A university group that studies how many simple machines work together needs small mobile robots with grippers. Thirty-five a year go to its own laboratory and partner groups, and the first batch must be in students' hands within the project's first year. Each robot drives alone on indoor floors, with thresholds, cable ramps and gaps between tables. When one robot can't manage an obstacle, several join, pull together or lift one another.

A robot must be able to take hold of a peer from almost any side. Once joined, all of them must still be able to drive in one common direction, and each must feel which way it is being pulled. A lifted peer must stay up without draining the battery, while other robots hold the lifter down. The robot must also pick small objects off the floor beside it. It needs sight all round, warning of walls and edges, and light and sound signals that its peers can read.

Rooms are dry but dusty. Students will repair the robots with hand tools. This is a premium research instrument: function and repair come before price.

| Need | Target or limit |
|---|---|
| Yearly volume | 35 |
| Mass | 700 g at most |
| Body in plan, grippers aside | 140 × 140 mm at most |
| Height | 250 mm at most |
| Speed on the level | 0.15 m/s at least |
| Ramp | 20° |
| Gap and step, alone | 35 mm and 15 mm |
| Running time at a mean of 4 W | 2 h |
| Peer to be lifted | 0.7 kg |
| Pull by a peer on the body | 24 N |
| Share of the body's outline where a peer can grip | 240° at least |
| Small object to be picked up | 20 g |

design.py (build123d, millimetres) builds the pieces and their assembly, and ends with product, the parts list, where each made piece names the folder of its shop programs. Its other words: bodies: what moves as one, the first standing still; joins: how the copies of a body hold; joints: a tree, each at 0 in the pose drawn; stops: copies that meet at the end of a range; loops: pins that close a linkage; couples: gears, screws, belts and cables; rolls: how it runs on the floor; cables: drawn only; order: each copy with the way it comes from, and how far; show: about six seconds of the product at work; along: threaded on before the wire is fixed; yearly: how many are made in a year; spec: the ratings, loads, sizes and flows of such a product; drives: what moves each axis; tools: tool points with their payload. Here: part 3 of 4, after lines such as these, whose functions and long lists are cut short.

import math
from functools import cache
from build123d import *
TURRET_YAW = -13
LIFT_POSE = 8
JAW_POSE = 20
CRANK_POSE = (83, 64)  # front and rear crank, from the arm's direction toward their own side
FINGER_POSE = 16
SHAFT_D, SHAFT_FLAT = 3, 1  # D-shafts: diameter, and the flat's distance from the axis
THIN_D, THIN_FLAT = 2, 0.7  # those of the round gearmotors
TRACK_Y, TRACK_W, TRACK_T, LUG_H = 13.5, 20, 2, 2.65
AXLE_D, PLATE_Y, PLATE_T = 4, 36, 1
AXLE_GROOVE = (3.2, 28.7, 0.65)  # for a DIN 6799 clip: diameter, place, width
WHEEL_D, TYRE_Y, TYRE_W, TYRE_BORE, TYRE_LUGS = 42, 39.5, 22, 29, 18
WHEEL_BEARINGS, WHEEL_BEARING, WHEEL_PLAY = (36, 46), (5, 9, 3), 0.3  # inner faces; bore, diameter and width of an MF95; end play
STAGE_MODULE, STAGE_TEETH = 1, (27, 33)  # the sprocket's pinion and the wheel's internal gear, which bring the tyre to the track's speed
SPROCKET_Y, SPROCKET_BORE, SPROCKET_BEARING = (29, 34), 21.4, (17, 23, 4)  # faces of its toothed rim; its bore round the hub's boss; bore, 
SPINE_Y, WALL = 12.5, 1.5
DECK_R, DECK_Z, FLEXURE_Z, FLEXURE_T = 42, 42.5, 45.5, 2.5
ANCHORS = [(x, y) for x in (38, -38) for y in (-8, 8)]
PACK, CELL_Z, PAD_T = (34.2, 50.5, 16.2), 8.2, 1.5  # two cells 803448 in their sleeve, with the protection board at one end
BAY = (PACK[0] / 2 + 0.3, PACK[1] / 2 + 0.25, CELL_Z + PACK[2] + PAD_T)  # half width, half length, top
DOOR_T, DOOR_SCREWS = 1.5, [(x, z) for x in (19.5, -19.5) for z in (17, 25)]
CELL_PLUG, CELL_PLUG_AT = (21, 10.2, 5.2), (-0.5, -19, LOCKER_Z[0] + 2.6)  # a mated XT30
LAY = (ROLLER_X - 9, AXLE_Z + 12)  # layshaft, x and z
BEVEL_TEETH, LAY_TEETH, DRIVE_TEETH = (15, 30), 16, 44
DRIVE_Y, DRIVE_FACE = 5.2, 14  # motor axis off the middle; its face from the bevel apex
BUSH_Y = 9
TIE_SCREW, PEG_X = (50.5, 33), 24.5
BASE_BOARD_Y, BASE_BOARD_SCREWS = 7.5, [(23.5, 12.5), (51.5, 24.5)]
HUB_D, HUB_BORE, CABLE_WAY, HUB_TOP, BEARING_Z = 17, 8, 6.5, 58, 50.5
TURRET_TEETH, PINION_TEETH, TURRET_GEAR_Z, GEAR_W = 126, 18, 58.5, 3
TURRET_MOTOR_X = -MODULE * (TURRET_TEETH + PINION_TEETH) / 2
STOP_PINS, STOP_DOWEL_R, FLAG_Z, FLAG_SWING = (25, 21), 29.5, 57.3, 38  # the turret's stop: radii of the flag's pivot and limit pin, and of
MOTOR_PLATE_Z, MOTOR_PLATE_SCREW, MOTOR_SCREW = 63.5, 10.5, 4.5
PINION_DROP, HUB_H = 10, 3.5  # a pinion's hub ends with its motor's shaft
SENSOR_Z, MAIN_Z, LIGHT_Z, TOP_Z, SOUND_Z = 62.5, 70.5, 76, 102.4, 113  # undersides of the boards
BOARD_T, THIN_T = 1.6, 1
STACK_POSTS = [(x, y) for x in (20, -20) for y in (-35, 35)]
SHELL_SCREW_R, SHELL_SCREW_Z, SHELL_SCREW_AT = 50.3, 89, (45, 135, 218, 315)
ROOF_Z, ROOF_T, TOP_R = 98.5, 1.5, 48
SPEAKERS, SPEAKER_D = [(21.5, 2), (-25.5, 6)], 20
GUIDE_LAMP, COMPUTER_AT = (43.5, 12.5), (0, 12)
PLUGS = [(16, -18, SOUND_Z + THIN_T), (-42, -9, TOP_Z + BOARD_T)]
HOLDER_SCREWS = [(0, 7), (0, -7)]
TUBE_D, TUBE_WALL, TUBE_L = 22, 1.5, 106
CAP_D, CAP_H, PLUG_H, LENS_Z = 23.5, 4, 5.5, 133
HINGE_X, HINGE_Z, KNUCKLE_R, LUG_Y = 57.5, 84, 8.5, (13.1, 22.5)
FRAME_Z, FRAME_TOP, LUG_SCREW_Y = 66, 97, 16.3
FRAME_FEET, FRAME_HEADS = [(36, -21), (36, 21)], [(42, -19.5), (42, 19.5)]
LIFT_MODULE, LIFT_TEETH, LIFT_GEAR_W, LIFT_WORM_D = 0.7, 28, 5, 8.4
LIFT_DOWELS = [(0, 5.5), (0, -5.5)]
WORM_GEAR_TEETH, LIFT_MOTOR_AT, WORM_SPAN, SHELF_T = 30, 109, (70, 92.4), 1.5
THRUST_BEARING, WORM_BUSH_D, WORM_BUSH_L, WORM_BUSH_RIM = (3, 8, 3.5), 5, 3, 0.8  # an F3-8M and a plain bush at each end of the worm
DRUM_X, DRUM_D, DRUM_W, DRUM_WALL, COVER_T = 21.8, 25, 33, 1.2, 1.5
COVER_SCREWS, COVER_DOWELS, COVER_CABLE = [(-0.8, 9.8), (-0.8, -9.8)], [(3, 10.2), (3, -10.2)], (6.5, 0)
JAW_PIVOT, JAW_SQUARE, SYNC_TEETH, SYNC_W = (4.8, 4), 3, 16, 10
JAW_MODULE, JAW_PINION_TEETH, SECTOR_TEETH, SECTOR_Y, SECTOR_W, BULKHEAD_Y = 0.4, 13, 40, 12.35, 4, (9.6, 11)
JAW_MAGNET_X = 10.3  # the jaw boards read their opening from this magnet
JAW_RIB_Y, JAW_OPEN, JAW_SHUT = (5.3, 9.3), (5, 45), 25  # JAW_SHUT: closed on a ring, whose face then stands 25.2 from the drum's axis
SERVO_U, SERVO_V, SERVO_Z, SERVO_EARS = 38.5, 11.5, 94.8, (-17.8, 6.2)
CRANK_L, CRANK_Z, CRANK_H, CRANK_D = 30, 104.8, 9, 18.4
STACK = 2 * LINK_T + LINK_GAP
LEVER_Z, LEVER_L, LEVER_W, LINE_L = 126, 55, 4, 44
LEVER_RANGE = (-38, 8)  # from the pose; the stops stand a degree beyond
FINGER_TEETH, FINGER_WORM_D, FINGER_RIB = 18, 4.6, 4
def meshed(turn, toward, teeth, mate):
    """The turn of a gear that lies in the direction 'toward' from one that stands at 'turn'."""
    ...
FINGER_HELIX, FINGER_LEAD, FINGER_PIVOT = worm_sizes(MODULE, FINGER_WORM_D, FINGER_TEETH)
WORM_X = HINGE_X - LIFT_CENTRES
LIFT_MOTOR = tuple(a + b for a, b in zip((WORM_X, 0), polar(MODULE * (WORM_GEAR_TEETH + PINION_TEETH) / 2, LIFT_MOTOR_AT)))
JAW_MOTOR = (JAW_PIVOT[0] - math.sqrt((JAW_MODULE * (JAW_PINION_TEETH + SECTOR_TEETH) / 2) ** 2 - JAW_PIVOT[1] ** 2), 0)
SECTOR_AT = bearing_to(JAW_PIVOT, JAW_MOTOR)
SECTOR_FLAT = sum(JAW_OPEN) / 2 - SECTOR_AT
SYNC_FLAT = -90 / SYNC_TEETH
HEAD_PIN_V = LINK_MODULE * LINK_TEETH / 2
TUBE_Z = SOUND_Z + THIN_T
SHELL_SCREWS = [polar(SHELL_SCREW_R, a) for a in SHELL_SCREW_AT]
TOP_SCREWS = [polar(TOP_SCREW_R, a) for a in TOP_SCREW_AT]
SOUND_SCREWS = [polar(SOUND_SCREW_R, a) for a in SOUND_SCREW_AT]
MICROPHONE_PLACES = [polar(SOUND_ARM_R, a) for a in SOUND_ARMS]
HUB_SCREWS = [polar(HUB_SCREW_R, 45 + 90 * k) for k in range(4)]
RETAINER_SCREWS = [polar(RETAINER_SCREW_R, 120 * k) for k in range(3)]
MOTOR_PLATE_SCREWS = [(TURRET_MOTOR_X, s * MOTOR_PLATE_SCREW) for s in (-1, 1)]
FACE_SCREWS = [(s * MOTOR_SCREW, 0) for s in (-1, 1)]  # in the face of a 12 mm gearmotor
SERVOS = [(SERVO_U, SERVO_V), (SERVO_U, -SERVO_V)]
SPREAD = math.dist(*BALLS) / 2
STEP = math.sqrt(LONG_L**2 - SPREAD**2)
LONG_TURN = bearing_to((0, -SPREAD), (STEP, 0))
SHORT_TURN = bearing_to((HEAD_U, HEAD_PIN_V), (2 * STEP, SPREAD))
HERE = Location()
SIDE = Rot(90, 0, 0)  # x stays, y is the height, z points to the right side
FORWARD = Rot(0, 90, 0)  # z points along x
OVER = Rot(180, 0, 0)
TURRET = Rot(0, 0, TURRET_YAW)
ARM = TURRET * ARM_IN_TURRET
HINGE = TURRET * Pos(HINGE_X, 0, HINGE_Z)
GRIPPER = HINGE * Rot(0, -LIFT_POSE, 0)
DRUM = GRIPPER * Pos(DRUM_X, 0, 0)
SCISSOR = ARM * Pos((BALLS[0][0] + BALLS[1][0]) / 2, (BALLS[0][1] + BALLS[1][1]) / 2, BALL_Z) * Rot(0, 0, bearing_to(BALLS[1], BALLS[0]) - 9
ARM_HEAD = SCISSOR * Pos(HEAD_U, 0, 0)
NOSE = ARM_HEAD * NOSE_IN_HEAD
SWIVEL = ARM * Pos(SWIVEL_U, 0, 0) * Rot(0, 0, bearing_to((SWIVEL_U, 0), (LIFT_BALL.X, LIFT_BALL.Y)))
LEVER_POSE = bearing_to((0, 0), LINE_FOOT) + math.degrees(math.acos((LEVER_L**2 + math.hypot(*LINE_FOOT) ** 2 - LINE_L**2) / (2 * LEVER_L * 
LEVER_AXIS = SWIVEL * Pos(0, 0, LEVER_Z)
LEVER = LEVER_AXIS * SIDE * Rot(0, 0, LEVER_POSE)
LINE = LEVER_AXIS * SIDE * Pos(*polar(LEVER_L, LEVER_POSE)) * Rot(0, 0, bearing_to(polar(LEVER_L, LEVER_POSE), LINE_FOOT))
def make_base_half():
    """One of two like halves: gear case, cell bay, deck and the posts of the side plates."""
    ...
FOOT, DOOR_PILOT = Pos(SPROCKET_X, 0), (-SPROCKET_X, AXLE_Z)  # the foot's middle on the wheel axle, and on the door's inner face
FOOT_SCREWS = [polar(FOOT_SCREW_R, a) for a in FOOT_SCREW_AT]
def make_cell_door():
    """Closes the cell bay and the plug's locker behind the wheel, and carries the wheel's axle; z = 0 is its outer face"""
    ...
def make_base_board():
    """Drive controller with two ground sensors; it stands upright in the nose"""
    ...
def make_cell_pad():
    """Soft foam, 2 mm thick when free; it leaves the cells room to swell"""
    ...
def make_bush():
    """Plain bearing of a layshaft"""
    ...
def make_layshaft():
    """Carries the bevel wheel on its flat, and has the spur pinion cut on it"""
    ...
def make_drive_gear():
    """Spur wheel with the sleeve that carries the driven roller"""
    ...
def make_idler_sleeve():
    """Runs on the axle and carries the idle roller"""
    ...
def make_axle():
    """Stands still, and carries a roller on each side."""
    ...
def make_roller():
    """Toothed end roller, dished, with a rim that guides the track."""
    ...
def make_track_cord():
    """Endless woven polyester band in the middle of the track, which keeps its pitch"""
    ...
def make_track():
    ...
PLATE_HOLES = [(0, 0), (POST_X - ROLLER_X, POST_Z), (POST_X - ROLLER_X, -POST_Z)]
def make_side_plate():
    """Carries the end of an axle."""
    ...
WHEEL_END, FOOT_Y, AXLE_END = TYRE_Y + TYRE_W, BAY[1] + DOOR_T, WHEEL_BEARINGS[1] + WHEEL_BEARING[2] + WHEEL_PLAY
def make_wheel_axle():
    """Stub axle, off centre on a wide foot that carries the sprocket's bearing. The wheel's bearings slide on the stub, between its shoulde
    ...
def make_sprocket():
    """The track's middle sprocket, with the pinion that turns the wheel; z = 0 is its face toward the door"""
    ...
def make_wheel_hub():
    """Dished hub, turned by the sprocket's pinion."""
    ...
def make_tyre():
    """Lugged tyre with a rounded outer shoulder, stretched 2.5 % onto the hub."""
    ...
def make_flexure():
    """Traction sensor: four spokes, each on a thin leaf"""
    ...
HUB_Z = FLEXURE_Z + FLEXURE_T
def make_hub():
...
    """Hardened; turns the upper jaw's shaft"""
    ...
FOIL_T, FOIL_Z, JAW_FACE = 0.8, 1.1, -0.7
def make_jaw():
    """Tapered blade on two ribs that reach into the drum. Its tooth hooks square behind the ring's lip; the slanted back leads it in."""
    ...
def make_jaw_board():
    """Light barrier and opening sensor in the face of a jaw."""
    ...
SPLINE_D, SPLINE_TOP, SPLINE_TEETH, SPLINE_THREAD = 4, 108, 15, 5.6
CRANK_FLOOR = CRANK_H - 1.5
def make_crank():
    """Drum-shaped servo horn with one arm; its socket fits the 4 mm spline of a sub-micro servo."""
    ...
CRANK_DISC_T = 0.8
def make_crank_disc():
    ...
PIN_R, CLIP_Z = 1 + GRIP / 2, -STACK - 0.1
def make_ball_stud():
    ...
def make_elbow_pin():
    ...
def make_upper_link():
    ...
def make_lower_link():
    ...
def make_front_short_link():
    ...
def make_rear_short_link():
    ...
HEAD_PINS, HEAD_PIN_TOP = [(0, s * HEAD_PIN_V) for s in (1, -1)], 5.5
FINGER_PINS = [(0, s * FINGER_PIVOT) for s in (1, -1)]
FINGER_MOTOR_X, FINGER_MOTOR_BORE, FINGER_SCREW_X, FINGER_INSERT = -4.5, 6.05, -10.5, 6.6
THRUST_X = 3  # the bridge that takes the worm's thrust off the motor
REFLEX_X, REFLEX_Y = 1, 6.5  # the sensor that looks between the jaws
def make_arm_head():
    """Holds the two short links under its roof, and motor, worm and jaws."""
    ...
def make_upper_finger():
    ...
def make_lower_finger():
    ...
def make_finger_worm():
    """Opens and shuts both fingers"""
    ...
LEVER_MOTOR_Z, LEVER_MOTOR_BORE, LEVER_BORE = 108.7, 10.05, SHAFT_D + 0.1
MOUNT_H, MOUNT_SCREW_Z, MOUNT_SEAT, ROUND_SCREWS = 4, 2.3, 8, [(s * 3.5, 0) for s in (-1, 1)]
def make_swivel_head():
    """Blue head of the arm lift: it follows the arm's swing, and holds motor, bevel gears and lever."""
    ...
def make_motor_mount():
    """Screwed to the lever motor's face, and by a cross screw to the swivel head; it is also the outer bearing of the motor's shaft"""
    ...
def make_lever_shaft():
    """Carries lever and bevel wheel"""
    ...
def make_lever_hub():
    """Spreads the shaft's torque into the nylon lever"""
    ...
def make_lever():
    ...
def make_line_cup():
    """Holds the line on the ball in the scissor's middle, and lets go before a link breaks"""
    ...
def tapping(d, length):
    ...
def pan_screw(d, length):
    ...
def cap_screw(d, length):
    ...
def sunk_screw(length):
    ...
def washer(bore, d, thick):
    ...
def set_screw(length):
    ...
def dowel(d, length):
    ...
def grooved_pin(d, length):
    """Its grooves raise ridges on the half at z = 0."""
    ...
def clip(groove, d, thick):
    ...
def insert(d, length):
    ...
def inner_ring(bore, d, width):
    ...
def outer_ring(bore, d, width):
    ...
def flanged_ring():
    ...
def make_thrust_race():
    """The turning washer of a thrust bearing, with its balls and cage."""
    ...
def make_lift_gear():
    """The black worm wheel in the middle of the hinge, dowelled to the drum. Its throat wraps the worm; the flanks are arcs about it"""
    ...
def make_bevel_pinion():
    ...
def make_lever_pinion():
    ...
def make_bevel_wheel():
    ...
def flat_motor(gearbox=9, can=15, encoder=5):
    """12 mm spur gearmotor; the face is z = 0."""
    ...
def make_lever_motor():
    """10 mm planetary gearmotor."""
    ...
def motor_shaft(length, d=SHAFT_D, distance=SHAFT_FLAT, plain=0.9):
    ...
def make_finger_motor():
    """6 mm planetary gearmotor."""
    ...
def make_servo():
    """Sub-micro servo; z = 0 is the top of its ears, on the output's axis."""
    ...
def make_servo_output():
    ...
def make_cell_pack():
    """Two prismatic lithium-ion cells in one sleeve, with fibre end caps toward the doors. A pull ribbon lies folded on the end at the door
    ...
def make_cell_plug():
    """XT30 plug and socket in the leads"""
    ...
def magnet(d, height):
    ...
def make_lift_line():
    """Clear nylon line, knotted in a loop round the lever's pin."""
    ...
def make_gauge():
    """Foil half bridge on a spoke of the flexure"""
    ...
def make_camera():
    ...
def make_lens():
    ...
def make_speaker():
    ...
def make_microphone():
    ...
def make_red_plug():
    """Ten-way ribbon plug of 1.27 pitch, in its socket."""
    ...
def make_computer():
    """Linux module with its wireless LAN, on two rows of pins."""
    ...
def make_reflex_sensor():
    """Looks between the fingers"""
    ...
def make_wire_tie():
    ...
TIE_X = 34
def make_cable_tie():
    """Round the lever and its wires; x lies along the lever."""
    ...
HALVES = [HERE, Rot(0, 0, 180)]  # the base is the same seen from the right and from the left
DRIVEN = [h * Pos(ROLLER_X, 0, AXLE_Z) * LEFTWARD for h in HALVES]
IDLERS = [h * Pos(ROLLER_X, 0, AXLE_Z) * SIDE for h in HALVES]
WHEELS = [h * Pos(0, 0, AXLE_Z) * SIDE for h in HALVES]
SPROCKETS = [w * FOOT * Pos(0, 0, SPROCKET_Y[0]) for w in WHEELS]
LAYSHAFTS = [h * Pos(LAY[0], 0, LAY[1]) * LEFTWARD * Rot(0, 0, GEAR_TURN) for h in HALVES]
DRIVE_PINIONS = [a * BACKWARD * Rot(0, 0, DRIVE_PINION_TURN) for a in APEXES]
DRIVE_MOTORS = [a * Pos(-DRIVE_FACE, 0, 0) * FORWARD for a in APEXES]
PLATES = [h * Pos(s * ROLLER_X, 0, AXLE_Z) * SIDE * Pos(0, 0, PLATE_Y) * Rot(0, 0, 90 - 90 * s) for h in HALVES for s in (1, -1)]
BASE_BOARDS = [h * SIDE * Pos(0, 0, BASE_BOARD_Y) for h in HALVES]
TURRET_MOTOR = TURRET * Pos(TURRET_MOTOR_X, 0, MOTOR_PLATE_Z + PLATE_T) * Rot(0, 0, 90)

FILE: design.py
TURRET_PINION = TURRET * Pos(TURRET_MOTOR_X, 0, MOTOR_PLATE_Z + PLATE_T - PINION_DROP + 0.5) * Rot(0, 0, meshed(-TURRET_YAW, 180, TURRET_TEETH, PINION_TEETH) % (360 / PINION_TEETH))
WORM_TURN = LIFT_POSE * LIFT_TEETH
WORM = TURRET * Pos(WORM_X, 0, 0) * Rot(0, 0, WORM_TURN)
LIFT_MOTOR_FACE = TURRET * Pos(*LIFT_MOTOR, FRAME_Z + SHELF_T)
LIFT_PINION = TURRET * Pos(*LIFT_MOTOR, WORM_SHAFT_Z) * Rot(0, 0, meshed(WORM_TURN, LIFT_MOTOR_AT, WORM_GEAR_TEETH, PINION_TEETH) % (360 / PINION_TEETH) + 120)
IN_DRUM = DRUM * SIDE
JAW_SHAFTS = [IN_DRUM * Pos(*p) * Rot(0, 0, s * JAW_POSE) for p, s in zip(JAW_PIVOTS, (1, -1))]
JAWS = [DRUM * turn * Pos(JAW_PIVOT[0], 0, JAW_PIVOT[1]) * Rot(0, -JAW_POSE, 0) for turn in (HERE, OVER)]
JAW_MOTOR_FACE = IN_DRUM * Pos(*JAW_MOTOR, -BULKHEAD_Y[0])
JAW_PINION_TURN = meshed(JAW_POSE - SECTOR_FLAT, SECTOR_AT, SECTOR_TEETH, JAW_PINION_TEETH)
COVERS = [DRUM * turn * SIDE * Pos(0, 0, DRUM_W / 2) for turn in (HERE, OVER)]
SERVO_PLACES = [ARM * Pos(*p, SERVO_Z) for p in SERVOS]
CRANKS = [ARM * Pos(*p, CRANK_Z) * Rot(0, 0, s * a) for p, a, s in zip(SERVOS, CRANK_POSE, (1, -1))]
STUDS = [c * Pos(CRANK_L, 0, CRANK_H) * Rot(0, 0, 180) for c in CRANKS] + [SCISSOR * Pos(STEP, 0, STACK / 2)]
LONG_LINKS = [SCISSOR * turn * Pos(0, SPREAD, 0) * Rot(0, 0, -LONG_TURN) for turn in (HERE, OVER)]
ELBOWS = [SCISSOR * Pos(2 * STEP, s * SPREAD, STACK / 2) for s in (1, -1)]
FINGERS = [NOSE * turn * Pos(0, 0, FINGER_PIVOT) * Rot(0, -FINGER_POSE, 0) for turn in (HERE, OVER)]
FINGER_MOTOR = NOSE * Pos(FINGER_MOTOR_X, 0, 0) * FORWARD
LEVER_WHEEL = LEVER * OVER
LEVER_PINION = LEVER_AXIS * OVER * Rot(0, 0, -90 + 180 / BEVEL_TEETH[0] + (LEVER_POSE + 90) * BEVEL_TEETH[1] / BEVEL_TEETH[0])
MICROPHONES = [TURRET * Pos(*p, SOUND_Z) * (Pos(0, 0, THIN_T) if k % 2 else OVER) for k, p in enumerate(MICROPHONE_PLACES)]  # two hang below the board
GAUGES = [Rot(0, 0, 45 + 90 * k) * Pos(17, 0, HUB_Z) for k in range(4)]
SMALL_INSERTS = [*[TURRET * Pos(HINGE_X, s * LUG_SCREW_Y, LUG_SEAT) for s in (-1, 1)], NOSE * Pos(FINGER_SCREW_X, 0, -FINGER_INSERT) * OVER, *[Pos(*p, FLEXURE_Z) for p in ANCHORS]]
DOORS = [h * SIDE * Pos(0, 0, FOOT_Y) * Rot(0, 180, 0) for h in HALVES]
WORM_SEATS = [TURRET * Pos(WORM_X, 0, WORM_SPAN[0]), TURRET * Pos(WORM_X, 0, WORM_SPAN[1]) * OVER]  # z points to the worm
STOP_FLAG = Pos(*STOP_PLACES[0], FLAG_Z) * Rot(0, 0, 90)
LEVER_MOTOR = SWIVEL * Pos(0, 0, LEVER_MOTOR_Z)
WIRE_TIE = ARM * Pos(67.3, 5.5, 134.5) * Rot(0, -82, 0) * Rot(180, 0, 0)


def screws(frame, places, z):
    return [frame * Pos(x, y, z) for x, y in places]


def on_flat(frame, z, length):
    """A set screw whose tip stands on a D-shaft's flat."""
    return frame * Pos(SHAFT_FLAT + length, 0, z) * FORWARD


if __name__ == "__main__":
    base_half, base_board, bush, layshaft, drive_gear, idler_sleeve = make_base_half(), make_base_board(), make_bush(), make_layshaft(), make_drive_gear(), make_idler_sleeve()
    axle, roller, track, side_plate, wheel_hub, tyre, wheel_axle = make_axle(), make_roller(), make_track(), make_side_plate(), make_wheel_hub(), make_tyre(), make_wheel_axle()
    bevel_pinion, bevel_wheel, pinion, board_spacer, cell_door, gauge = make_bevel_pinion(), make_bevel_wheel(), make_pinion(), make_board_spacer(), make_cell_door(), make_gauge()

    drum_cover, jaw_shaft, sync_gear, jaw, jaw_board = make_drum_cover(), make_jaw_shaft(), make_sync_gear(), make_jaw(), make_jaw_board()
    servo, servo_output, crank, crank_disc, ball_stud, elbow_pin = make_servo(), make_servo_output(), make_crank(), make_crank_disc(), make_ball_stud(), make_elbow_pin()
    speaker, microphone, red_plug, track_cord, stop_pin, worm_bush, thrust_race = make_speaker(), make_microphone(), make_red_plug(), make_track_cord(), make_stop_pin(), make_worm_bush(), make_thrust_race()
    sprocket = make_sprocket()
    wheel_bearings = [w * p for w in WHEELS for p in (Pos(0, 0, WHEEL_BEARINGS[0]), Pos(0, 0, WHEEL_BEARINGS[1] + WHEEL_BEARING[2]) * OVER)]
    assembly = Compound(children=[
        *[h * base_half for h in HALVES],  # Base half
        *[p * tapping(2, 8) for h in HALVES for p in screws(h * SIDE, [TIE_SCREW], 2)],  # Base screw
        *[p * insert(2, 3) for p in SMALL_INSERTS],  # Small insert
        *[h * SIDE * Pos(s * LAY[0], LAY[1], BUSH_Y + 2.5) * OVER * bush for h in HALVES for s in (1, -1)],  # Bush
        *[b * Pos(0, 0, THIN_T) * OVER * base_board for b in BASE_BOARDS],  # Base board
        *[p * OVER * tapping(1.6, 4.5) for b in BASE_BOARDS for p in screws(b, BASE_BOARD_SCREWS, 0)],  # Base board screw
        Pos(0, 0, CELL_Z) * make_cell_pack(),  # Cell pack-1
        Pos(*CELL_PLUG_AT) * make_cell_plug(),  # Cell plug-1
        *[d * cell_door for d in DOORS],  # Cell door
        *[p * tapping(2, 8) for h in HALVES for p in screws(h * SIDE, DOOR_SCREWS, FOOT_Y)],  # Door screw
        Pos(0, 0, CELL_Z + PACK[2]) * make_cell_pad(),  # Cell pad-1
        *[m * flat_motor() for m in DRIVE_MOTORS],  # Drive motor
        *[p * Pos(0, 0, DRIVE_FACE) * OVER * motor_shaft(9) for p in DRIVE_PINIONS],  # Drive motor shaft
        *[p * pan_screw(1.6, 3) for m in DRIVE_MOTORS for p in screws(m, FACE_SCREWS, WALL)],  # Drive motor screw
        *[p * bevel_pinion for p in DRIVE_PINIONS],  # Bevel pinion
        *[p * bevel_wheel for p in [s * Pos(0, 0, -DRIVE_Y) for s in LAYSHAFTS] + [LEVER_WHEEL]],  # Bevel wheel
        *[s * layshaft for s in LAYSHAFTS],  # Layshaft
        *[p * drive_gear for p in DRIVEN],  # Drive gear
        *[p * idler_sleeve for p in IDLERS],  # Idler sleeve
        *[p * roller for p in DRIVEN + IDLERS],  # Roller
        *[p * axle for p in IDLERS],  # Axle
        *[p * Pos(0, 0, AXLE_GROOVE[1]) * clip(3.2, 7, 0.6) for p in DRIVEN + IDLERS],  # Axle clip
        *[w * Pos(0, 0, TRACK_Y) * track for w in WHEELS],  # Track
        *[w * Pos(0, 0, TRACK_Y) * track_cord for w in WHEELS],  # Track cord
        *[p * side_plate for p in PLATES],  # Side plate
        *[s * tapping(2, 6) for p in PLATES for s in screws(p, PLATE_HOLES[1:], PLATE_T)],  # Plate screw
        *[p * Pos(0, 0, PLATE_T) * pan_screw(2, 4) for p in PLATES],  # Axle screw
        *[w * wheel_axle for w in WHEELS],  # Wheel axle
        *[p * OVER * sunk_screw(6) for w in WHEELS for p in screws(w * FOOT, FOOT_SCREWS, BAY[1])],  # Foot screw
        *[p * OVER * sprocket for p in SPROCKETS],  # Sprocket
        *[p * inner_ring(*SPROCKET_BEARING) for p in SPROCKETS],  # Sprocket bearing inner
        *[p * outer_ring(*SPROCKET_BEARING) for p in SPROCKETS],  # Sprocket bearing outer
        *[w * wheel_hub for w in WHEELS],  # Wheel hub
        *[w * Pos(0, 0, TYRE_Y) * Rot(0, 0, 90) * tyre for w in WHEELS],  # Tyre
        *[p * inner_ring(*WHEEL_BEARING) for p in wheel_bearings],  # Wheel bearing inner
        *[p * flanged_ring() for p in wheel_bearings],  # Wheel bearing outer
        *[w * Pos(0, 0, AXLE_END) * washer(3.2, 7, 0.5) for w in WHEELS],  # Wheel washer
        *[w * Pos(0, 0, AXLE_END + 0.5) * cap_screw(3, 6) for w in WHEELS],  # Wheel screw
        Pos(0, 0, FLEXURE_Z) * make_flexure(),  # Flexure-1
        *[g * gauge for g in GAUGES],  # Strain gauge
        *[p * sunk_screw(6) for p in screws(HERE, ANCHORS, HUB_Z)],  # Flexure screw
        make_hub(),  # Hub-1
        make_cable_liner(),  # Cable liner-1
        *[p * OVER * pan_screw(2, 6) for p in screws(HERE, HUB_SCREWS, FLEXURE_Z)],  # Hub screw
        Pos(0, 0, BEARING_Z) * inner_ring(17, 26, 5),  # Turret bearing inner-1
        Pos(0, 0, BEARING_Z) * outer_ring(17, 26, 5),  # Turret bearing outer-1
        make_turret_gear(),  # Turret gear-1
        Pos(*INDEX, TURRET_GEAR_Z + GEAR_W - INDEX_HOLE[1]) * magnet(3, INDEX_HOLE[1]),  # Index magnet-1
        STOP_FLAG * make_stop_flag(),  # Stop flag-1
        *[p * stop_pin for p in screws(HERE, STOP_PLACES, FLAG_Z)],  # Stop pin
        TURRET * Pos(*STOP_DOWEL[0], STOP_DOWEL_Z) * dowel(2, 8),  # Stop dowel-1
        *[p * pan_screw(2, 8) for p in screws(HERE, HUB_SCREWS, TURRET_GEAR_Z + GEAR_W)],  # Turret gear screw
        TURRET * make_lower_shell(),  # Lower shell-1
        TURRET * Pos(0, 0, BEARING_Z + 5) * make_retainer(),  # Retainer-1
        *[p * tapping(2, 5) for p in screws(TURRET, RETAINER_SCREWS, BEARING_Z + 5 + RETAINER_T)],  # Retainer screw
        TURRET_MOTOR * Pos(0, 0, -PLATE_T) * make_motor_plate(),  # Motor plate-1
        *[p * tapping(2, 6) for p in screws(TURRET, MOTOR_PLATE_SCREWS, MOTOR_PLATE_Z + PLATE_T)],  # Motor plate screw
        TURRET_MOTOR * OVER * flat_motor(),  # Turret motor-1
        TURRET_PINION * Pos(0, 0, PINION_DROP - 0.5) * OVER * motor_shaft(PINION_DROP),  # Turret motor shaft-1
        *[p * OVER * pan_screw(1.6, 3) for p in screws(TURRET_MOTOR, FACE_SCREWS, -PLATE_T)],  # Motor screw
        *[p * OVER * pan_screw(1.6, 3) for p in screws(TURRET, LIFT_MOTOR_SCREWS, FRAME_Z)],  # Motor screw
        *[p * OVER * pan_screw(1.6, 3) for p in screws(IN_DRUM, JAW_MOTOR_SCREWS, -BULKHEAD_Y[1])],  # Motor screw
        *[p * pinion for p in (TURRET_PINION, LIFT_PINION)],  # Pinion
        *[on_flat(p, HUB_H / 2, 3) * set_screw(3) for p in (TURRET_PINION, LIFT_PINION, WORM * Pos(0, 0, WORM_SHAFT_Z))],  # Set screw
        on_flat(WORM, HINGE_Z + WORM_SCREW_Z, 3) * set_screw(3),  # Set screw-4
        NOSE * Pos(FINGER_SCREW_X, 0, -3 - 3) * OVER * set_screw(3),  # Set screw-5
        TURRET * make_lift_frame(),  # Lift frame-1
        *[p * tapping(2, 6) for p in screws(TURRET, FRAME_FEET, FRAME_Z + SHELF_T)],  # Frame screw
        LIFT_MOTOR_FACE * OVER * flat_motor(),  # Lift motor-1
        LIFT_PINION * Pos(0, 0, PINION_DROP) * OVER * motor_shaft(PINION_DROP),  # Lift motor shaft-1
        *[p * OVER * worm_bush for p in WORM_SEATS],  # Worm bush
        *[p * washer(THRUST_BEARING[0] + 0.2, THRUST_BEARING[1], 1) for p in WORM_SEATS],  # Thrust bearing outer
        *[p * thrust_race for p in WORM_SEATS],  # Thrust bearing inner
        WORM * make_worm_shaft(),  # Worm shaft-1
        WORM * Pos(0, 0, HINGE_Z) * make_lift_worm(),  # Lift worm-1
        WORM * Pos(0, 0, WORM_SHAFT_Z) * make_worm_shaft_gear(),  # Worm shaft gear-1
        HINGE * SIDE * Pos(0, 0, -18) * dowel(4, 36),  # Hinge pin-1
        *[TURRET * Pos(HINGE_X, s * LUG_SCREW_Y, LUG_SCREW_Z) * cap_screw(2, 4) for s in (-1, 1)],  # Lug screw
        GRIPPER * SIDE * make_lift_gear(),  # Lift gear-1
        *[p * dowel(2, 24) for p in screws(GRIPPER * SIDE, LIFT_DOWELS, -12)],  # Gear dowel
        IN_DRUM * make_drum(),  # Drum-1
        *[c * drum_cover for c in COVERS],  # Drum cover
        *[p * dowel(COVER_DOWEL_D, 5) for c in COVERS for p in screws(c, COVER_DOWELS, COVER_T - 5)],  # Cover dowel
        *[p * tapping(1.6, 5) for c in COVERS for p in screws(c, COVER_SCREWS, COVER_T)],  # Cover screw
        IN_DRUM * FORWARD * Pos(0, 0, JAW_MAGNET_X) * magnet(4, 2),  # Jaw magnet-1
        JAW_MOTOR_FACE * Rot(0, 0, 90) * OVER * flat_motor(12, 12, 0),  # Jaw motor-1
        JAW_MOTOR_FACE * Rot(0, 0, JAW_PINION_TURN) * OVER * motor_shaft(JAW_SHAFT_END - BULKHEAD_Y[0]),  # Jaw motor shaft-1
        IN_DRUM * Pos(*JAW_MOTOR, -SECTOR_Y) * Rot(0, 0, JAW_PINION_TURN) * OVER * make_jaw_pinion(),  # Jaw pinion-1
        JAW_SHAFTS[0] * Pos(0, 0, -SECTOR_Y - SECTOR_W) * Rot(0, 0, -SECTOR_FLAT) * make_jaw_sector(),  # Jaw sector-1
        *[s * jaw_shaft for s in JAW_SHAFTS],  # Jaw shaft
        *[s * Rot(0, 0, -SYNC_FLAT) * sync_gear for s in JAW_SHAFTS],  # Sync gear
        *[j * jaw for j in JAWS],  # Jaw
        *[j * Pos(0, 0, FOIL_Z) * OVER * jaw_board for j in JAWS],  # Jaw board
        TURRET * Pos(0, 0, SENSOR_Z) * make_sensor_board(),  # Sensor board-1
        *[p * board_spacer for p in screws(TURRET, STACK_POSTS, SENSOR_Z + BOARD_T)],  # Board spacer
        TURRET * Pos(0, 0, MAIN_Z) * make_main_board(),  # Main board-1
        *[p * tapping(2, 14) for p in screws(TURRET, STACK_POSTS, MAIN_Z + BOARD_T)],  # Stack screw
        TURRET * Pos(*COMPUTER_AT, MAIN_Z + BOARD_T) * make_computer(),  # Computer module-1
        TURRET * Pos(0, 0, LIGHT_Z) * make_light_board(),  # Light board-1
        TURRET * make_ring(),  # Ring-1
        TURRET * make_upper_shell(),  # Upper shell-1
        *[p * tapping(2, 19) for p in screws(TURRET, SHELL_SCREWS, SHELL_SCREW_Z)],  # Shell screw
        TURRET * Pos(0, 0, TOP_Z) * make_top_board(),  # Top board-1
        *[p * tapping(2, 6) for p in screws(TURRET, TOP_SCREWS, TOP_Z + BOARD_T)],  # Top board screw
        TURRET * make_camera_holder(),  # Camera holder-1
        *[p * OVER * tapping(2, 6) for p in screws(TURRET, HOLDER_SCREWS, ROOF_Z)],  # Holder screw
        TURRET * Pos(0, 0, SOUND_Z) * make_sound_board(),  # Sound board-1
        *[p * tapping(1.6, 5) for p in screws(TURRET, SOUND_SCREWS, TUBE_Z)],  # Sound board screw
        *[p * speaker for p in screws(TURRET, SPEAKERS, TUBE_Z)],  # Speaker
        *[m * microphone for m in MICROPHONES],  # Microphone
        *[TURRET * Pos(*p) * red_plug for p in PLUGS],  # Red plug
        Pos(0, 0, LENS_Z) * make_camera(),  # Camera-1
        Pos(0, 0, LENS_Z + 7.5) * make_lens(),  # Lens-1
        Pos(0, 0, TUBE_Z) * make_tube(),  # Tube-1
        Pos(0, 0, TUBE_Z + TUBE_L) * make_cap(),  # Cap-1
        Pos(0, 0, TUBE_Z + TUBE_L - PLUG_H) * make_mirror(),  # Mirror-1
        Pos(0, 0, TUBE_Z + TUBE_L + CAP_SEAT) * cap_screw(2, 10),  # Mirror screw-1
        *[p * servo for p in SERVO_PLACES],  # Servo
        *[c * Pos(0, 0, SERVO_Z - CRANK_Z) * servo_output for c in CRANKS],  # Servo output
        *[p * Pos(e, 0, -1) * OVER * tapping(1.6, 5) for p in SERVO_PLACES for e in SERVO_EARS],  # Servo screw
        *[c * crank for c in CRANKS],  # Crank
        *[c * Pos(0, 0, CRANK_FLOOR) * crank_disc for c in CRANKS],  # Crank disc
        *[c * Pos(0, 0, CRANK_FLOOR + CRANK_DISC_T) * pan_screw(2, 10) for c in CRANKS],  # Crank screw
        *[p * ball_stud for p in STUDS],  # Ball stud
        *[p * elbow_pin for p in ELBOWS],  # Elbow pin
        *[p * Pos(0, 0, CLIP_Z - 0.4) * clip(1.5, 4, 0.4) for p in STUDS + ELBOWS],  # Pin clip
        LONG_LINKS[0] * make_upper_link(),  # Upper link-1
        LONG_LINKS[1] * make_lower_link(),  # Lower link-1
        ARM_HEAD * Pos(0, HEAD_PIN_V, 0) * Rot(0, 0, SHORT_TURN) * make_front_short_link(),  # Front short link-1
        ARM_HEAD * OVER * Pos(0, HEAD_PIN_V, 0) * Rot(0, 0, SHORT_TURN) * make_rear_short_link(),  # Rear short link-1
        ARM_HEAD * make_arm_head(),  # Arm head-1
        *[p * grooved_pin(1.5, 20) for p in screws(ARM_HEAD, HEAD_PINS, HEAD_PIN_TOP - 20)],  # Head pin
        FINGER_MOTOR * make_finger_motor(),  # Finger motor-1
        FINGER_MOTOR * motor_shaft(THRUST_X - FINGER_MOTOR_X - 0.03, THIN_D, THIN_FLAT),  # Finger motor shaft-1
        NOSE * FORWARD * make_finger_worm(),  # Finger worm-1
        NOSE * Pos(REFLEX_X, REFLEX_Y, 0) * FORWARD * make_reflex_sensor(),  # Reflex sensor-1
        FINGERS[0] * make_upper_finger(),  # Upper finger-1
        FINGERS[1] * make_lower_finger(),  # Lower finger-1
        *[p * OVER * grooved_pin(2, 20) for p in screws(NOSE * SIDE, FINGER_PINS, 10)],  # Finger pin
        SWIVEL * Pos(0, 0, SWIVEL_SEAT[0]) * inner_ring(12, 18, 4),  # Swivel bearing inner-1
        SWIVEL * Pos(0, 0, SWIVEL_SEAT[0]) * outer_ring(12, 18, 4),  # Swivel bearing outer-1
        SWIVEL * make_swivel_head(),  # Swivel head-1
        LEVER_MOTOR * make_lever_motor(),  # Lever motor-1
        LEVER_PINION * Pos(0, 0, LEVER_Z - LEVER_MOTOR_Z) * OVER * motor_shaft(12, THIN_D, THIN_FLAT, MOUNT_H + 0.5),  # Lever motor shaft-1
        LEVER_MOTOR * make_motor_mount(),  # Motor mount-1
        *[p * cap_screw(1.6, 6) for p in screws(LEVER_MOTOR, ROUND_SCREWS, MOUNT_H)],  # Lever motor screw
        LEVER_MOTOR * SIDE * Pos(0, MOUNT_SCREW_Z, MOUNT_SEAT) * cap_screw(2, 6),  # Mount screw-1
        LEVER_PINION * make_lever_pinion(),  # Lever pinion-1
        LEVER * make_lever_shaft(),  # Lever shaft-1
        LEVER * make_lever(),  # Lever-1
        LEVER * make_lever_hub(),  # Lever hub-1
        LEVER * Pos(TIE_X, 0, 0) * make_cable_tie(),  # Cable tie-1
        WIRE_TIE * make_wire_tie(),  # Wire tie-1
        LEVER * Pos(LEVER_L, 0, -3) * dowel(1.5, 6),  # Line pin-1
        LINE * make_lift_line(),  # Lift line-1
        LINE * Pos(LINE_L, 0, 0) * make_line_cup(),  # Line cup-1
    ])


def made(name, material, finish, **more):
    return {name: {"folder": name.lower().replace(" ", "_"), "material": material, "finish": finish, **more}}


def bought(names, what, finish=None, **more):
    return {name: {"bought": what, **({"finish": finish} if finish else {}), **more} for name in names.split(", ")}


def unit(case, output, what, grams, finish="steel", **more):
    return {case: {"bought": what, "finish": finish, "grams": grams, **more}, output: {"bought": what, "finish": "steel", "material": "steel"}}


def tapped(d, pitch, *ways):
    return [{"male": False, "d": d, "pitch": pitch, "from": list(a), "to": list(b)} for a, b in ways]


BLACK, RED, PINK, YELLOW, WHITE, FROSTED = "#1b1b20 plastic", "#c8324b plastic", "#e24a6c plastic", "#ece45a plastic", "#eeeae0 plastic", "#b9bfb4 plastic"
POM, BRASS, STAINLESS, ALLOY = "acetal (POM)", "brass C360", "stainless steel 303", "aluminium 7075-T6"
FLAT_THREADS, ROUND_THREADS = (tapped(1.6, 0.35, *[((*p, 0), (*p, -2.5)) for p in places]) for places in (FACE_SCREWS, ROUND_SCREWS))
PIECES = [
    *[made(n, "PA12", BLACK) for n in ("Base half", "Roller", "Sprocket", "Wheel hub", "Lower shell", "Upper shell", "Camera holder", "Lift frame", "Drum")],
    *[made(n, "rubber NR", "black rubber") for n in ("Track", "Tyre")],
    *[made(n, "FR4", "#1f6b32 plastic") for n in ("Base board", "Sensor board", "Main board", "Light board", "Top board", "Sound board")],
    *[made(n, STAINLESS, "stainless steel") for n in ("Layshaft", "Axle", "Worm shaft", "Stop pin", "Ball stud", "Elbow pin", "Lever shaft")],
    *[made(n, BRASS, "brass") for n in ("Bush", "Pinion", "Worm shaft gear", "Finger worm", "Lever hub", "Motor mount")],
    *[made(n, "PA6", WHITE) for n in ("Drive gear", "Idler sleeve")],
    *[made(n, POM, WHITE) for n in ("Turret gear", "Board spacer", "Cable liner")],
    *[made(n, "stainless steel 304", "stainless steel") for n in ("Side plate", "Retainer", "Motor plate", "Stop flag", "Crank disc")],
    *[made(n, "resin", "#c3bfd6 plastic") for n in ("Upper link", "Lower link", "Front short link", "Rear short link")],
    *[made(n, "resin", YELLOW) for n in ("Upper finger", "Lower finger")],
    *[made(n, "alloy steel 42CrMo4", "steel") for n in ("Lift worm", "Sync gear")], made("Jaw pinion", "alloy steel 42CrMo4", "blackened steel"),
    made("Crank", "resin", RED), made("Arm head", "PA12", RED), *[made(n, "steel C45", "blackened steel") for n in ("Jaw shaft", "Jaw sector")],
    made("Jaw", "PA12", PINK), made("Jaw board", "FR4", "#a08c6e plastic"), made("Swivel head", "PA12", "#2f7fd6 plastic"), made("Lever", "PA12", "#4d2a5e plastic"),
    made("Ring", "resin", FROSTED), made("Line cup", "resin", "clear"), made("Tube", "acrylic", "clear"), made("Cap", "ABS", BLACK), made("Mirror", BRASS, "chrome"),
    *[made(n, ALLOY, "aluminium") for n in ("Flexure", "Hub", "Wheel axle")], *[made(n, ALLOY, "#1b1b20 paint") for n in ("Cell door", "Drum cover")],
    made("Worm bush", "phosphor bronze", "bronze"), made("Cell pad", "foam", "grey foam"),
    bought("Base screw, Door screw", "TAPPING 2x8"), bought("Stack screw", "TAPPING 2x14"), bought("Shell screw", "TAPPING 2x19"), bought("Retainer screw", "TAPPING 2x5"),
    bought("Plate screw, Motor plate screw, Frame screw, Top board screw, Holder screw", "TAPPING 2x6"),
    bought("Base board screw", "TAPPING 1.6x4.5"), bought("Cover screw, Sound board screw, Servo screw", "TAPPING 1.6x5"),
    bought("Axle screw", "ISO7045 M2x4"), bought("Hub screw", "ISO7045 M2x6"), bought("Turret gear screw", "ISO7045 M2x8"), bought("Crank screw", "ISO7045 M2x10"), bought("Motor screw, Drive motor screw", "ISO7045 M1.6x3"),
    bought("Foot screw, Flexure screw", "ISO10642 M2x6"), bought("Lever motor screw", "ISO4762 M1.6x6"), bought("Mount screw", "ISO4762 M2x6"), bought("Wheel washer", "ISO7089 M3"),
    bought("Wheel screw", "ISO4762 M3x6"), bought("Lug screw", "ISO4762 M2x4", "blackened steel"), bought("Mirror screw", "ISO4762 M2x10", "blackened steel"), bought("Set screw", "ISO4026 M2x3"),
    bought("Small insert", "INSERT M2x3"), bought("Axle clip", "DIN6799 3.2"), bought("Pin clip", "DIN6799 1.5"),
    bought("Hinge pin", "ISO2338 4x36"), bought("Gear dowel", "ISO2338 2x24"), bought("Line pin", "ISO2338 1.5x6"), bought("Stop dowel", "ISO2338 2x8"), bought("Cover dowel", "ISO2338 1.5x5"),
    bought("Index magnet", "MAGNET 3x1"), bought("Jaw magnet", "MAGNET 4x2"), bought("Track cord", "endless woven polyester band, 18 x 0.3, 275 long", "black rubber", material="PET", grams=1.5),
    bought("Head pin", "grooved pin ISO 8745, 1.5 x 20", "steel", material="steel"), bought("Finger pin", "grooved pin ISO 8745, 2 x 20", "steel", material="steel"),
    bought("Lift line", "nylon monofilament 0.8 mm", "clear", material="PA6"), bought("Lever pinion", "stock bevel gear, module 0.5, 15 teeth, D bore 2", "brass", material="brass"),
    bought("Wheel bearing inner, Wheel bearing outer", "flanged ball bearing MF95, 5 x 9 x 3", "steel", material="steel"), bought("Turret bearing inner, Turret bearing outer", "BEARING 6803"),
    bought("Sprocket bearing inner, Sprocket bearing outer", "ball bearing 6703, 17 x 23 x 4", "steel", material="steel"),
    bought("Swivel bearing inner, Swivel bearing outer", "ball bearing 6701, 12 x 18 x 4", "steel", material="steel"),
    bought("Thrust bearing inner, Thrust bearing outer", "thrust ball bearing F3-8M, 3 x 8 x 3.5", "steel", material="steel"),
    bought("Lift gear", "stock worm wheel, throated, module 0.7, 28 teeth, bore 4, two pin holes", "blackened steel", material="phosphor bronze"),
    bought("Bevel pinion", "stock bevel gear, module 0.5, 15 teeth, D bore 3", "brass", material="brass"), bought("Bevel wheel", "stock bevel gear, module 0.5, 30 teeth, D bore 3", "brass", material="brass"),
    unit("Drive motor", "Drive motor shaft", "DC gear motor 12 mm 50:1, 6 V 1.6 A stall, with encoder", 10.5, threads=FLAT_THREADS),
    unit("Turret motor", "Turret motor shaft", "DC gear motor 12 mm 100:1, 6 V 1.6 A stall, with encoder", 10.5, threads=FLAT_THREADS),
    unit("Lift motor", "Lift motor shaft", "DC gear motor 12 mm 298:1, 6 V 1.6 A stall, with encoder", 10.5, threads=FLAT_THREADS),
    unit("Jaw motor", "Jaw motor shaft", "DC gear motor 12 mm 1000:1, short can, 6 V 0.4 A stall", 9.5, threads=FLAT_THREADS),
    unit("Lever motor", "Lever motor shaft", "DC gear motor 10 mm 256:1, 6 V 0.4 A stall, with encoder", 10, threads=ROUND_THREADS),
    unit("Finger motor", "Finger motor shaft", "DC gear motor 6 mm 136:1, 6 V 0.4 A stall", 1.5, BLACK),
    bought("Servo", "sub-micro servo 5 V 0.13 N m", BLACK, grams=6),
    bought("Servo output", "sub-micro servo 5 V 0.13 N m", WHITE, grams=0.3, threads=tapped(2, 0.4, ((0, 0, SPLINE_TOP - SERVO_Z), (0, 0, SPLINE_TOP - SERVO_Z - SPLINE_THREAD)))),
    bought("Cell pack", "lithium-ion pack of two cells 803448, 7.4 V 1400 mAh, with 8 A protection, balancer, thermistor, fibre end caps and pull ribbon", "aluminium", grams=58),
    bought("Cell plug", "XT30 plug and socket, 2 ways, 15 A", YELLOW, material="PA6", grams=1.6),
    bought("Strain gauge", "strain gauge half bridge 350 ohm", "#b8862d plastic", material="PC"),

    bought("Camera", "USB camera 640 x 480, 5 V, barrel 13 mm", "#34343f plastic", grams=8), bought("Lens", "camera lens M12 front element", "chrome", material="glass", grams=0.3),
    bought("Speaker", "speaker 20 mm 32 ohm 0.25 W with solder pins", "steel", grams=2.4), bought("Microphone", "electret microphone 6 mm", "aluminium", grams=0.3),
    bought("Red plug", "ribbon plug with socket, 10 ways, 1.27 mm", "#e8362e plastic", grams=0.8),
    bought("Computer module", "Linux computer module Onion Omega2+, 580 MHz, 128 MB, wireless LAN, 3.3 V", "steel", grams=8),
    bought("Reflex sensor", "infrared reflex sensor 3 mm, 3.3 V", BLACK, grams=0.1), bought("Cable tie, Wire tie", "cable tie 2.5 mm", WHITE, material="PA6", grams=0.1),
]


# ==== Bodies and joints
def point(frame, x=0, y=0, z=0):
    return [round(v, 3) for v in (frame * Pos(x, y, z)).position]


def way(frame, x=0, y=0, z=1):
    return [round(v, 5) for v in (frame * Pos(x, y, z)).position - frame.position]


def copies(name, *numbers):
    return [f"{name}-{n}" for n in numbers or (1,)]


def one_each(names):
    return [n if n[-1].isdigit() else n + "-1" for n in names.split(", ")]


def hinge(name, on, frame, z=0, **more):
    return {"name": name, "type": "hinge", "on": on, "moves": name, "at": point(frame, z=z), "axis": way(frame), **more}


def geared(follows, drive, ratio, between):
    return {"follows": follows, "drive": drive, "ratio": ratio, "between": one_each(between)}


def put(names, frame=None, direction=(0, 0, 1), travel=60):
    names = [names] if isinstance(names, str) and names[0] == "@" else one_each(names) if isinstance(names, str) else names
    return {"put": names, **({"from": way(frame, *direction), "travel": travel} if frame else {})}


def led(names, frame, *moves):
    """Put in along several straight moves, listed from its place outward."""
    return {**put(names), "path": [way(frame, *m) for m in moves]}


def group(name, *steps):
    return {"group": name, "steps": list(steps)}


UP, DOWN, OUT = (0, 0, 1), (0, 0, -1), (1, 0, 0)
BODIES, JOINTS, COUPLES, PRESSED, BONDED, ORDER = {"base": []}, [], [], [], [], []

# Treels. Side k has its wheel and idler in half k; its motor lies in the other half.
for k, side in ((1, "right"), (2, "left")):
    m, wheel = 3 - k, WHEELS[k - 1]
    BODIES |= {f"{side} wheel": one_each(f"Wheel hub-{k}, Tyre-{k}") + copies("Wheel bearing outer", 2 * k - 1, 2 * k), f"{side} sprocket": one_each(f"Sprocket-{k}, Sprocket bearing outer-{k}"),
               f"{side} driven roller": one_each(f"Roller-{m}, Drive gear-{m}"), f"{side} idler": one_each(f"Roller-{k + 2}, Idler sleeve-{k}"),
               f"{side} layshaft": one_each(f"Layshaft-{m}, Bevel wheel-{m}"), f"{side} motor": one_each(f"Drive motor shaft-{m}, Bevel pinion-{m}")}
    JOINTS += [hinge(f"{side} wheel", "base", wheel, WHEEL_BEARINGS[0] + 6.5), hinge(f"{side} driven roller", "base", DRIVEN[m - 1], 20), hinge(f"{side} idler", "base", IDLERS[k - 1], 20),
               hinge(f"{side} sprocket", "base", SPROCKETS[k - 1], SPROCKET_BEARING[2] / 2), hinge(f"{side} layshaft", "base", LAYSHAFTS[m - 1]), hinge(f"{side} motor", "base", DRIVE_PINIONS[m - 1], DRIVE_FACE + 1)]
    COUPLES += [geared(f"{side} sprocket", f"{side} wheel", STAGE_TEETH[1] / STAGE_TEETH[0], f"Sprocket-{k}, Wheel hub-{k}"),
                {"follows": f"{side} driven roller", "drive": f"{side} sprocket", "ratio": 1, "between": one_each(f"Roller-{m}, Sprocket-{k}"), "belt": f"Track-{k}"},
                {"follows": f"{side} idler", "drive": f"{side} sprocket", "ratio": 1, "between": one_each(f"Roller-{k + 2}, Sprocket-{k}"), "belt": f"Track-{k}"},
                geared(f"{side} layshaft", f"{side} driven roller", -DRIVE_TEETH / LAY_TEETH, f"Layshaft-{m}, Drive gear-{m}"),
                geared(f"{side} motor", f"{side} layshaft", -BEVEL_TEETH[1] / BEVEL_TEETH[0], f"Bevel pinion-{m}, Bevel wheel-{m}")]
    PRESSED += [f"Tyre-{k}, Wheel hub-{k}"]
    BONDED += [f"Roller-{k}, Drive gear-{k}", f"Roller-{k + 2}, Idler sleeve-{k}", f"Sprocket bearing outer-{k}, Sprocket-{k}"]
    BONDED += [f"Bevel pinion-{k}, Drive motor shaft-{k}", f"Bevel wheel-{k}, Layshaft-{k}", *[pair for n in (2 * k - 1, 2 * k) for pair in (f"Bush-{n}, Base half-{k}", f"Wheel bearing outer-{n}, Wheel hub-{k}")]]
    ORDER += [group(f"layshaft {m}", put(f"Layshaft-{m}"), put(f"Bevel wheel-{m}", LAYSHAFTS[m - 1], DOWN, 25)),
              group(f"{side} case", put(f"Base half-{k}"), put(f"Drive motor-{k}, Drive motor shaft-{k}", wheel, DOWN, 25),
                    led(copies("Drive motor screw", 2 * k - 1, 2 * k), DRIVE_MOTORS[k - 1], (0, 0, 4), (0, 25, 0)), led(f"Bevel pinion-{k}", DRIVE_MOTORS[k - 1], (0, 0, 6.8), (0, 25, 0)),
                    put(copies("Bush", 2 * k - 1, 2 * k), wheel, DOWN, 25), put(f"Base board-{k}", wheel, DOWN, 25), put(copies("Base board screw", 2 * k - 1, 2 * k), wheel, DOWN, 25),
                    put(f"Drive gear-{m}", wheel, DOWN, 45), put(f"@layshaft {m}", wheel, DOWN, 30)),
              group(f"{side} wheel", put(f"Wheel hub-{k}"), put(f"Tyre-{k}", wheel, UP, 30), put(f"Wheel bearing inner-{2 * k - 1}, Wheel bearing outer-{2 * k - 1}", wheel, DOWN, 25),
                    put(f"Wheel bearing inner-{2 * k}, Wheel bearing outer-{2 * k}", wheel, UP, 30))]
    ORDER += [group(f"{side} idler", put(f"Roller-{k + 2}"), put(f"Idler sleeve-{k}", wheel, DOWN, 25)),
              group(f"{side} sprocket", put(f"Sprocket-{k}"), put(f"Sprocket bearing inner-{k}, Sprocket bearing outer-{k}", wheel, DOWN, 20)),
              group(f"{side} door", put(f"Cell door-{k}"), put(f"Wheel axle-{k}", wheel, UP, 20), put(copies("Foot screw", *range(3 * k - 2, 3 * k + 1)), wheel, DOWN, 20))]
# The robot's battery leads are threaded through case and hub before their plugs are soldered on.
ORDER += [group("cells", put("Cell pack"), put("Cell pad", HERE)), put("@right case"), put("@left case", WHEELS[1], UP, 80),
          put("Base screw-1", WHEELS[0]), put("Base screw-2", WHEELS[1]), put("Axle-1", WHEELS[1], UP, 110), put("Axle-2", WHEELS[0], UP, 110)]
for k, side in ((1, "right"), (2, "left")):
    m, wheel = 3 - k, WHEELS[k - 1]
    ORDER += [group(f"{side} track", put(f"Track cord-{k}"), put(f"Track-{k}") | {"in_place": "poured"}), put(f"@{side} track", wheel), put(f"Roller-{m}", wheel), put(f"@{side} idler", wheel), led(f"Axle clip-{m}", DRIVEN[m - 1], (-5.6, 0, 0), (0, 0, 30)), led(f"Axle clip-{k + 2}", IDLERS[k - 1], (-5.6, 0, 0), (0, 0, 30)),
              put(copies("Side plate", 2 * k - 1, 2 * k), wheel), put(copies("Plate screw", *range(4 * k - 3, 4 * k + 1)), wheel), put(copies("Axle screw", 2 * k - 1, 2 * k), wheel)]
ORDER += [put("@cells", WHEELS[0], UP, 90), put("Cell plug", WHEELS[0])]  # with the right wheel, sprocket and door off, the plug is parted and the pack drawn out by its ribbon
for k, side in ((1, "right"), (2, "left")):
    wheel = WHEELS[k - 1]
    ORDER += [put(f"@{side} door", wheel), put(copies("Door screw", *range(4 * k - 3, 4 * k + 1)), wheel), put(f"@{side} sprocket", wheel), put(f"@{side} wheel", wheel), put(f"Wheel washer-{k}", wheel), put(f"Wheel screw-{k}", wheel)]

BODIES |= {
    "turret": one_each("Lower shell, Turret bearing outer, Retainer, Motor plate, Turret motor, Lift frame, Lift motor, Hinge pin, Sensor board, Main board, Computer module, Stop dowel, Light board, Ring, "
                       "Upper shell, Top board, Camera holder, Sound board, Camera, Lens, Tube, Cap, Mirror, Mirror screw, Swivel bearing outer")
    + [c for name, count in (("Retainer screw", 3), ("Motor plate screw", 2), ("Motor screw", 4), ("Frame screw", 2), ("Lug screw", 2), ("Small insert", 2), ("Board spacer", 4), ("Stack screw", 4), ("Shell screw", 4),
                             ("Top board screw", 4), ("Holder screw", 2), ("Sound board screw", 3), ("Speaker", 2), ("Microphone", 4), ("Red plug", 2), ("Servo", 2), ("Servo screw", 4))
       for c in copies(name, *range(1, count + 1))] + copies("Worm bush", 1, 2) + copies("Thrust bearing outer", 1, 2),
    "stop flag": one_each("Stop flag"),
    "turret motor": one_each("Turret motor shaft, Pinion-1, Set screw-1"),
    "lift motor": one_each("Lift motor shaft, Pinion-2, Set screw-2"),
    "lift worm": one_each("Worm shaft, Lift worm, Worm shaft gear, Set screw-3, Set screw-4") + copies("Thrust bearing inner", 1, 2),
    "lift": one_each("Drum, Lift gear, Jaw motor, Jaw magnet") + copies("Gear dowel", 1, 2) + copies("Drum cover", 1, 2) + copies("Cover dowel", 1, 2, 3, 4) + copies("Cover screw", 1, 2, 3, 4) + copies("Motor screw", 5, 6),
    "jaw motor": one_each("Jaw motor shaft, Jaw pinion"),
    "jaws": one_each("Jaw-1, Jaw shaft-1, Sync gear-1, Jaw board-1, Jaw sector"),
    "lower jaw": one_each("Jaw-2, Jaw shaft-2, Sync gear-2, Jaw board-2"),
    **{name: one_each(f"Crank-{k}, Servo output-{k}, Crank disc-{k}, Crank screw-{k}, Ball stud-{k}, Pin clip-{k}") for k, name in ((1, "front crank"), (2, "rear crank"))},
    "upper link": one_each("Upper link, Ball stud-3, Pin clip-3, Elbow pin-2, Pin clip-5, Wire tie"),  # the tie only hangs on the wires above this link
    "lower link": one_each("Lower link"),
    "rear short link": one_each("Rear short link"),
    "arm head": one_each("Arm head, Head pin-1, Head pin-2, Finger motor, Reflex sensor, Small insert-3, Set screw-5, Finger pin-1, Finger pin-2"),
    "front short link": one_each("Front short link, Elbow pin-1, Pin clip-4"),
    "finger worm": one_each("Finger motor shaft, Finger worm"),
    "fingers": one_each("Upper finger"),
    "lower finger": one_each("Lower finger"),
    "swivel": one_each("Swivel head, Swivel bearing inner, Lever motor, Motor mount, Lever motor screw-1, Lever motor screw-2, Mount screw"),
    "lever motor": one_each("Lever motor shaft, Lever pinion"),
    "lever": one_each("Lever, Lever hub, Lever shaft, Bevel wheel-3, Line pin, Cable tie"),
    "line": one_each("Lift line, Line cup"),
}
# Cranks and lever work one scissor, so each one's range depends on the other two. Each is listed for one setting of them
EXTENDED = {"front crank": 15 - CRANK_POSE[0], "rear crank": 15 - CRANK_POSE[1]}
JOINTS += [
    hinge("turret", "base", TURRET, BEARING_Z + 2.5, range=[-180 - TURRET_YAW, 180 - TURRET_YAW]),
    hinge("stop flag", "base", STOP_FLAG, PLATE_T / 2, range=[-FLAG_SWING, FLAG_SWING]),  # it swings freely, and stays where the dowel leaves it
    hinge("turret motor", "turret", TURRET_MOTOR, 1),
    hinge("lift", "turret", HINGE * SIDE, range=[-60 - LIFT_POSE, 70 - LIFT_POSE]),
    hinge("lift worm", "turret", WORM, HINGE_Z),
    hinge("lift motor", "turret", LIFT_MOTOR_FACE, 1),
    hinge("jaws", "lift", JAW_SHAFTS[0], range=[a - JAW_POSE for a in JAW_OPEN]),
    hinge("lower jaw", "lift", JAW_SHAFTS[1]),
    hinge("jaw motor", "lift", JAW_MOTOR_FACE, 1),
    hinge("front crank", "turret", CRANKS[0], -2, range=[-CRANK_POSE[0], 2], after={"rear crank": 0, "lever": 0}),
    hinge("rear crank", "turret", CRANKS[1] * OVER, 2, range=[-CRANK_POSE[1] - 10, 4], after={"front crank": 0, "lever": 0}),
    {**hinge("upper link", "front crank", SCISSOR * Pos(0, SPREAD, 0)), "type": "ball"},
    hinge("lower link", "upper link", SCISSOR * Pos(STEP, 0, 0)),
    hinge("rear short link", "upper link", ELBOWS[1], -STACK / 2),
    hinge("arm head", "rear short link", ARM_HEAD * Pos(0, -HEAD_PIN_V, 0)),
    hinge("front short link", "arm head", ARM_HEAD * Pos(0, HEAD_PIN_V, 0)),
    hinge("fingers", "arm head", FINGERS[0] * SIDE, range=[-FINGER_POSE, 32 - FINGER_POSE]),
    hinge("finger worm", "arm head", FINGER_MOTOR, -1),
    hinge("lower finger", "arm head", FINGERS[1] * SIDE),
    hinge("swivel", "turret", SWIVEL, SWIVEL_SEAT[0] + 2),
    hinge("lever", "swivel", LEVER, range=list(LEVER_RANGE), after=EXTENDED),  # the fingers go from the floor to 210 above it
    hinge("lever motor", "swivel", LEVER_PINION, LEVER_Z - LEVER_MOTOR_Z + 1),
    hinge("line", "lever", LINE),
]
LOOPS = [{"between": ["lower link", "rear crank"], "at": point(SCISSOR, y=-SPREAD), "axis": way(SCISSOR), "type": "ball"},
         {"between": ["front short link", "lower link"], "at": point(ELBOWS[0], z=-STACK / 2), "axis": way(SCISSOR)},
         {"between": ["line", "upper link"], "at": point(LINE, LINE_L), "axis": way(SCISSOR), "type": "ball"}]
COUPLES += [
    geared("turret motor", "turret", TURRET_TEETH / PINION_TEETH, "Pinion-1, Turret gear"),
    geared("lift worm", "lift", LIFT_TEETH, "Lift worm, Lift gear"),
    geared("lift motor", "lift worm", -WORM_GEAR_TEETH / PINION_TEETH, "Pinion-2, Worm shaft gear"),
    geared("lower jaw", "jaws", -1, "Sync gear-2, Sync gear-1"),
    geared("jaw motor", "jaws", -SECTOR_TEETH / JAW_PINION_TEETH, "Jaw pinion, Jaw sector"),
    geared("front short link", "arm head", 1, "Front short link, Rear short link"),
    geared("finger worm", "fingers", -FINGER_TEETH, "Finger worm, Upper finger"),
    geared("lower finger", "finger worm", -1 / FINGER_TEETH, "Lower finger, Finger worm"),
    geared("lever motor", "lever", BEVEL_TEETH[1] / BEVEL_TEETH[0], "Lever pinion, Bevel wheel-3"),
]
PRESSED += ["Small insert-1, Lift frame", "Small insert-2, Lift frame", "Small insert-3, Arm head", *[f"Small insert-{k + 4}, Base half-{1 + (y > 0)}" for k, (_, y) in enumerate(ANCHORS)],
            "Index magnet, Turret gear", "Stop pin-1, Turret gear", "Stop pin-2, Turret gear", "Stop dowel, Lower shell", *[f"Cover dowel-{k}, Drum" for k in (1, 2, 3, 4)],
            "Ball stud-3, Upper link", "Elbow pin-2, Upper link", "Elbow pin-1, Front short link",
            *[pair.replace("#", k) for k in "12" for pair in ("Gear dowel-#, Lift gear", "Ball stud-#, Crank-#", "Head pin-#, Arm head", "Finger pin-#, Arm head")]]
# Bearings are bonded in their bored seats; bushes are bedded in epoxy, in line on their shafts, the worm's pushed up to its bearings over a feeler. Gears carry torque by their flats; the compound keeps them from sliding.
BONDED += ["Turret bearing outer, Lower shell", "Worm bush-1, Lift frame", "Worm bush-2, Lift frame", "Swivel bearing outer, Upper shell", "Swivel bearing inner, Swivel head",
           "Jaw-1, Jaw shaft-1", "Jaw-2, Jaw shaft-2", "Jaw magnet, Drum", *[f"Strain gauge-{k}, Flexure" for k in (1, 2, 3, 4)],
           "Jaw pinion, Jaw motor shaft", "Jaw sector, Jaw shaft-1", "Finger worm, Finger motor shaft", "Lever pinion, Lever motor shaft", "Bevel wheel-3, Lever shaft", "Lever hub, Lever shaft", "Lever hub, Lever",
           "Line pin, Lever", "Lift line, Line cup", "Jaw board-1, Jaw-1", "Jaw board-2, Jaw-2", "Cell pad, Cell pack", "Reflex sensor, Arm head",
           "Lens, Camera", "Camera, Camera holder", "Tube, Camera holder", "Cap, Tube"]
# Thread locker
BONDED += ["Set screw-1, Pinion-1", "Set screw-2, Pinion-2", "Set screw-3, Worm shaft gear", "Set screw-4, Lift worm", "Set screw-5, Small insert-3",
           "Wheel screw-1, Wheel axle-1", "Wheel screw-2, Wheel axle-2", "Axle screw-1, Axle-1", "Axle screw-2, Axle-2", "Axle screw-3, Axle-2", "Axle screw-4, Axle-1"]
JOINS = [[*one_each(pair), "press"] for pair in PRESSED] + [[*one_each(pair), "glue"] for pair in BONDED]
JOINS += [[*one_each(pair), "solder"] for pair in ("Computer module, Main board", "Speaker-1, Sound board", "Speaker-2, Sound board", "Red plug-1, Sound board", "Red plug-2, Top board", *[f"Microphone-{k}, Sound board" for k in (1, 2, 3, 4)])]
JOINS += [["Cable tie-1", "Lever-1", "tie"], *[[f"Track-{k}", f"Track cord-{k}", "overmould"] for k in (1, 2)]]

ORDER += [
    group("traction sensor", put("Flexure"), put(copies("Strain gauge", 1, 2, 3, 4), HERE), put("Hub", HERE), put(copies("Hub screw", 1, 2, 3, 4), HERE, DOWN), put("Cable liner", HERE)),
    put(copies("Small insert", 4, 5, 6, 7), HERE), put("@traction sensor", HERE), put(copies("Flexure screw", 1, 2, 3, 4), HERE),
    group("tub", put("Lower shell"), put("Stop dowel", HERE), put("Turret bearing inner, Turret bearing outer", HERE), put("Retainer", HERE), put(copies("Retainer screw", 1, 2, 3), HERE)),
    group("turret wheel", put("Turret gear"), put("Index magnet", HERE), put("Stop flag", HERE, DOWN), put(copies("Stop pin", 1, 2), HERE, DOWN)),
    put("@tub", HERE), put("@turret wheel", HERE), put(copies("Turret gear screw", 1, 2, 3, 4), HERE),
    group("turret drive", put("Turret motor, Turret motor shaft"), put("Motor plate", HERE, DOWN), put(copies("Motor screw", 1, 2), HERE, DOWN), put("Pinion-1", HERE, DOWN), put("Set screw-1", TURRET_PINION, OUT)),
    put("@turret drive", HERE), put(copies("Motor plate screw", 1, 2), HERE),
    *[group(f"jaw {k}", put(f"Jaw-{k}"), led(f"Jaw board-{k}", JAWS[k - 1], (0, 0, -3), (-1.2, 0, 0), (0, 0, -20))) for k in (1, 2)],
    group("drum", put("Drum"), put("Lift gear", GRIPPER, (-1, 0, 0)), put(copies("Gear dowel", 1, 2), IN_DRUM), put("Jaw magnet", DRUM, OUT), put("Sync gear-1", IN_DRUM), put("Sync gear-2", IN_DRUM),
          put("Jaw motor, Jaw motor shaft", IN_DRUM), put(copies("Motor screw", 5, 6), IN_DRUM, DOWN), put("@jaw 1", DRUM, OUT), put("@jaw 2", DRUM, OUT),
          put(copies("Jaw shaft", 1, 2), IN_DRUM), put("Jaw pinion", IN_DRUM, DOWN), put("Jaw sector", IN_DRUM, DOWN),
          *[put(names, COVERS[k - 1]) for k in (1, 2) for names in (copies("Cover dowel", 2 * k - 1, 2 * k), f"Drum cover-{k}", copies("Cover screw", 2 * k - 1, 2 * k))]),
    group("lift drive", put("Lift frame"), put(copies("Small insert", 1, 2), HERE), led("Worm bush-1", TURRET, (0, 0, 6), (-30, 0, 0)), led("Worm bush-2", TURRET, (0, 0, -6), (-30, 0, 0)),
          *[put(f"Thrust bearing inner-{k}, Thrust bearing outer-{k}", TURRET, (-1, 0, 0)) for k in (1, 2)], put("Lift worm", TURRET, (-1, 0, 0)), put("Worm shaft", HERE, DOWN), put("Set screw-4", WORM, OUT), put("Lift motor, Lift motor shaft", HERE), put(copies("Motor screw", 3, 4), HERE, DOWN),
          put("Worm shaft gear", HERE, DOWN), put("Set screw-3", WORM, OUT), put("Pinion-2", HERE, DOWN), put("Set screw-2", LIFT_PINION, OUT)),
    put("@lift drive", HERE), put(copies("Frame screw", 1, 2), HERE),
    put("@drum", HINGE, OUT), put("Hinge pin", HINGE * SIDE, UP, 90), put(copies("Lug screw", 1, 2), HERE),
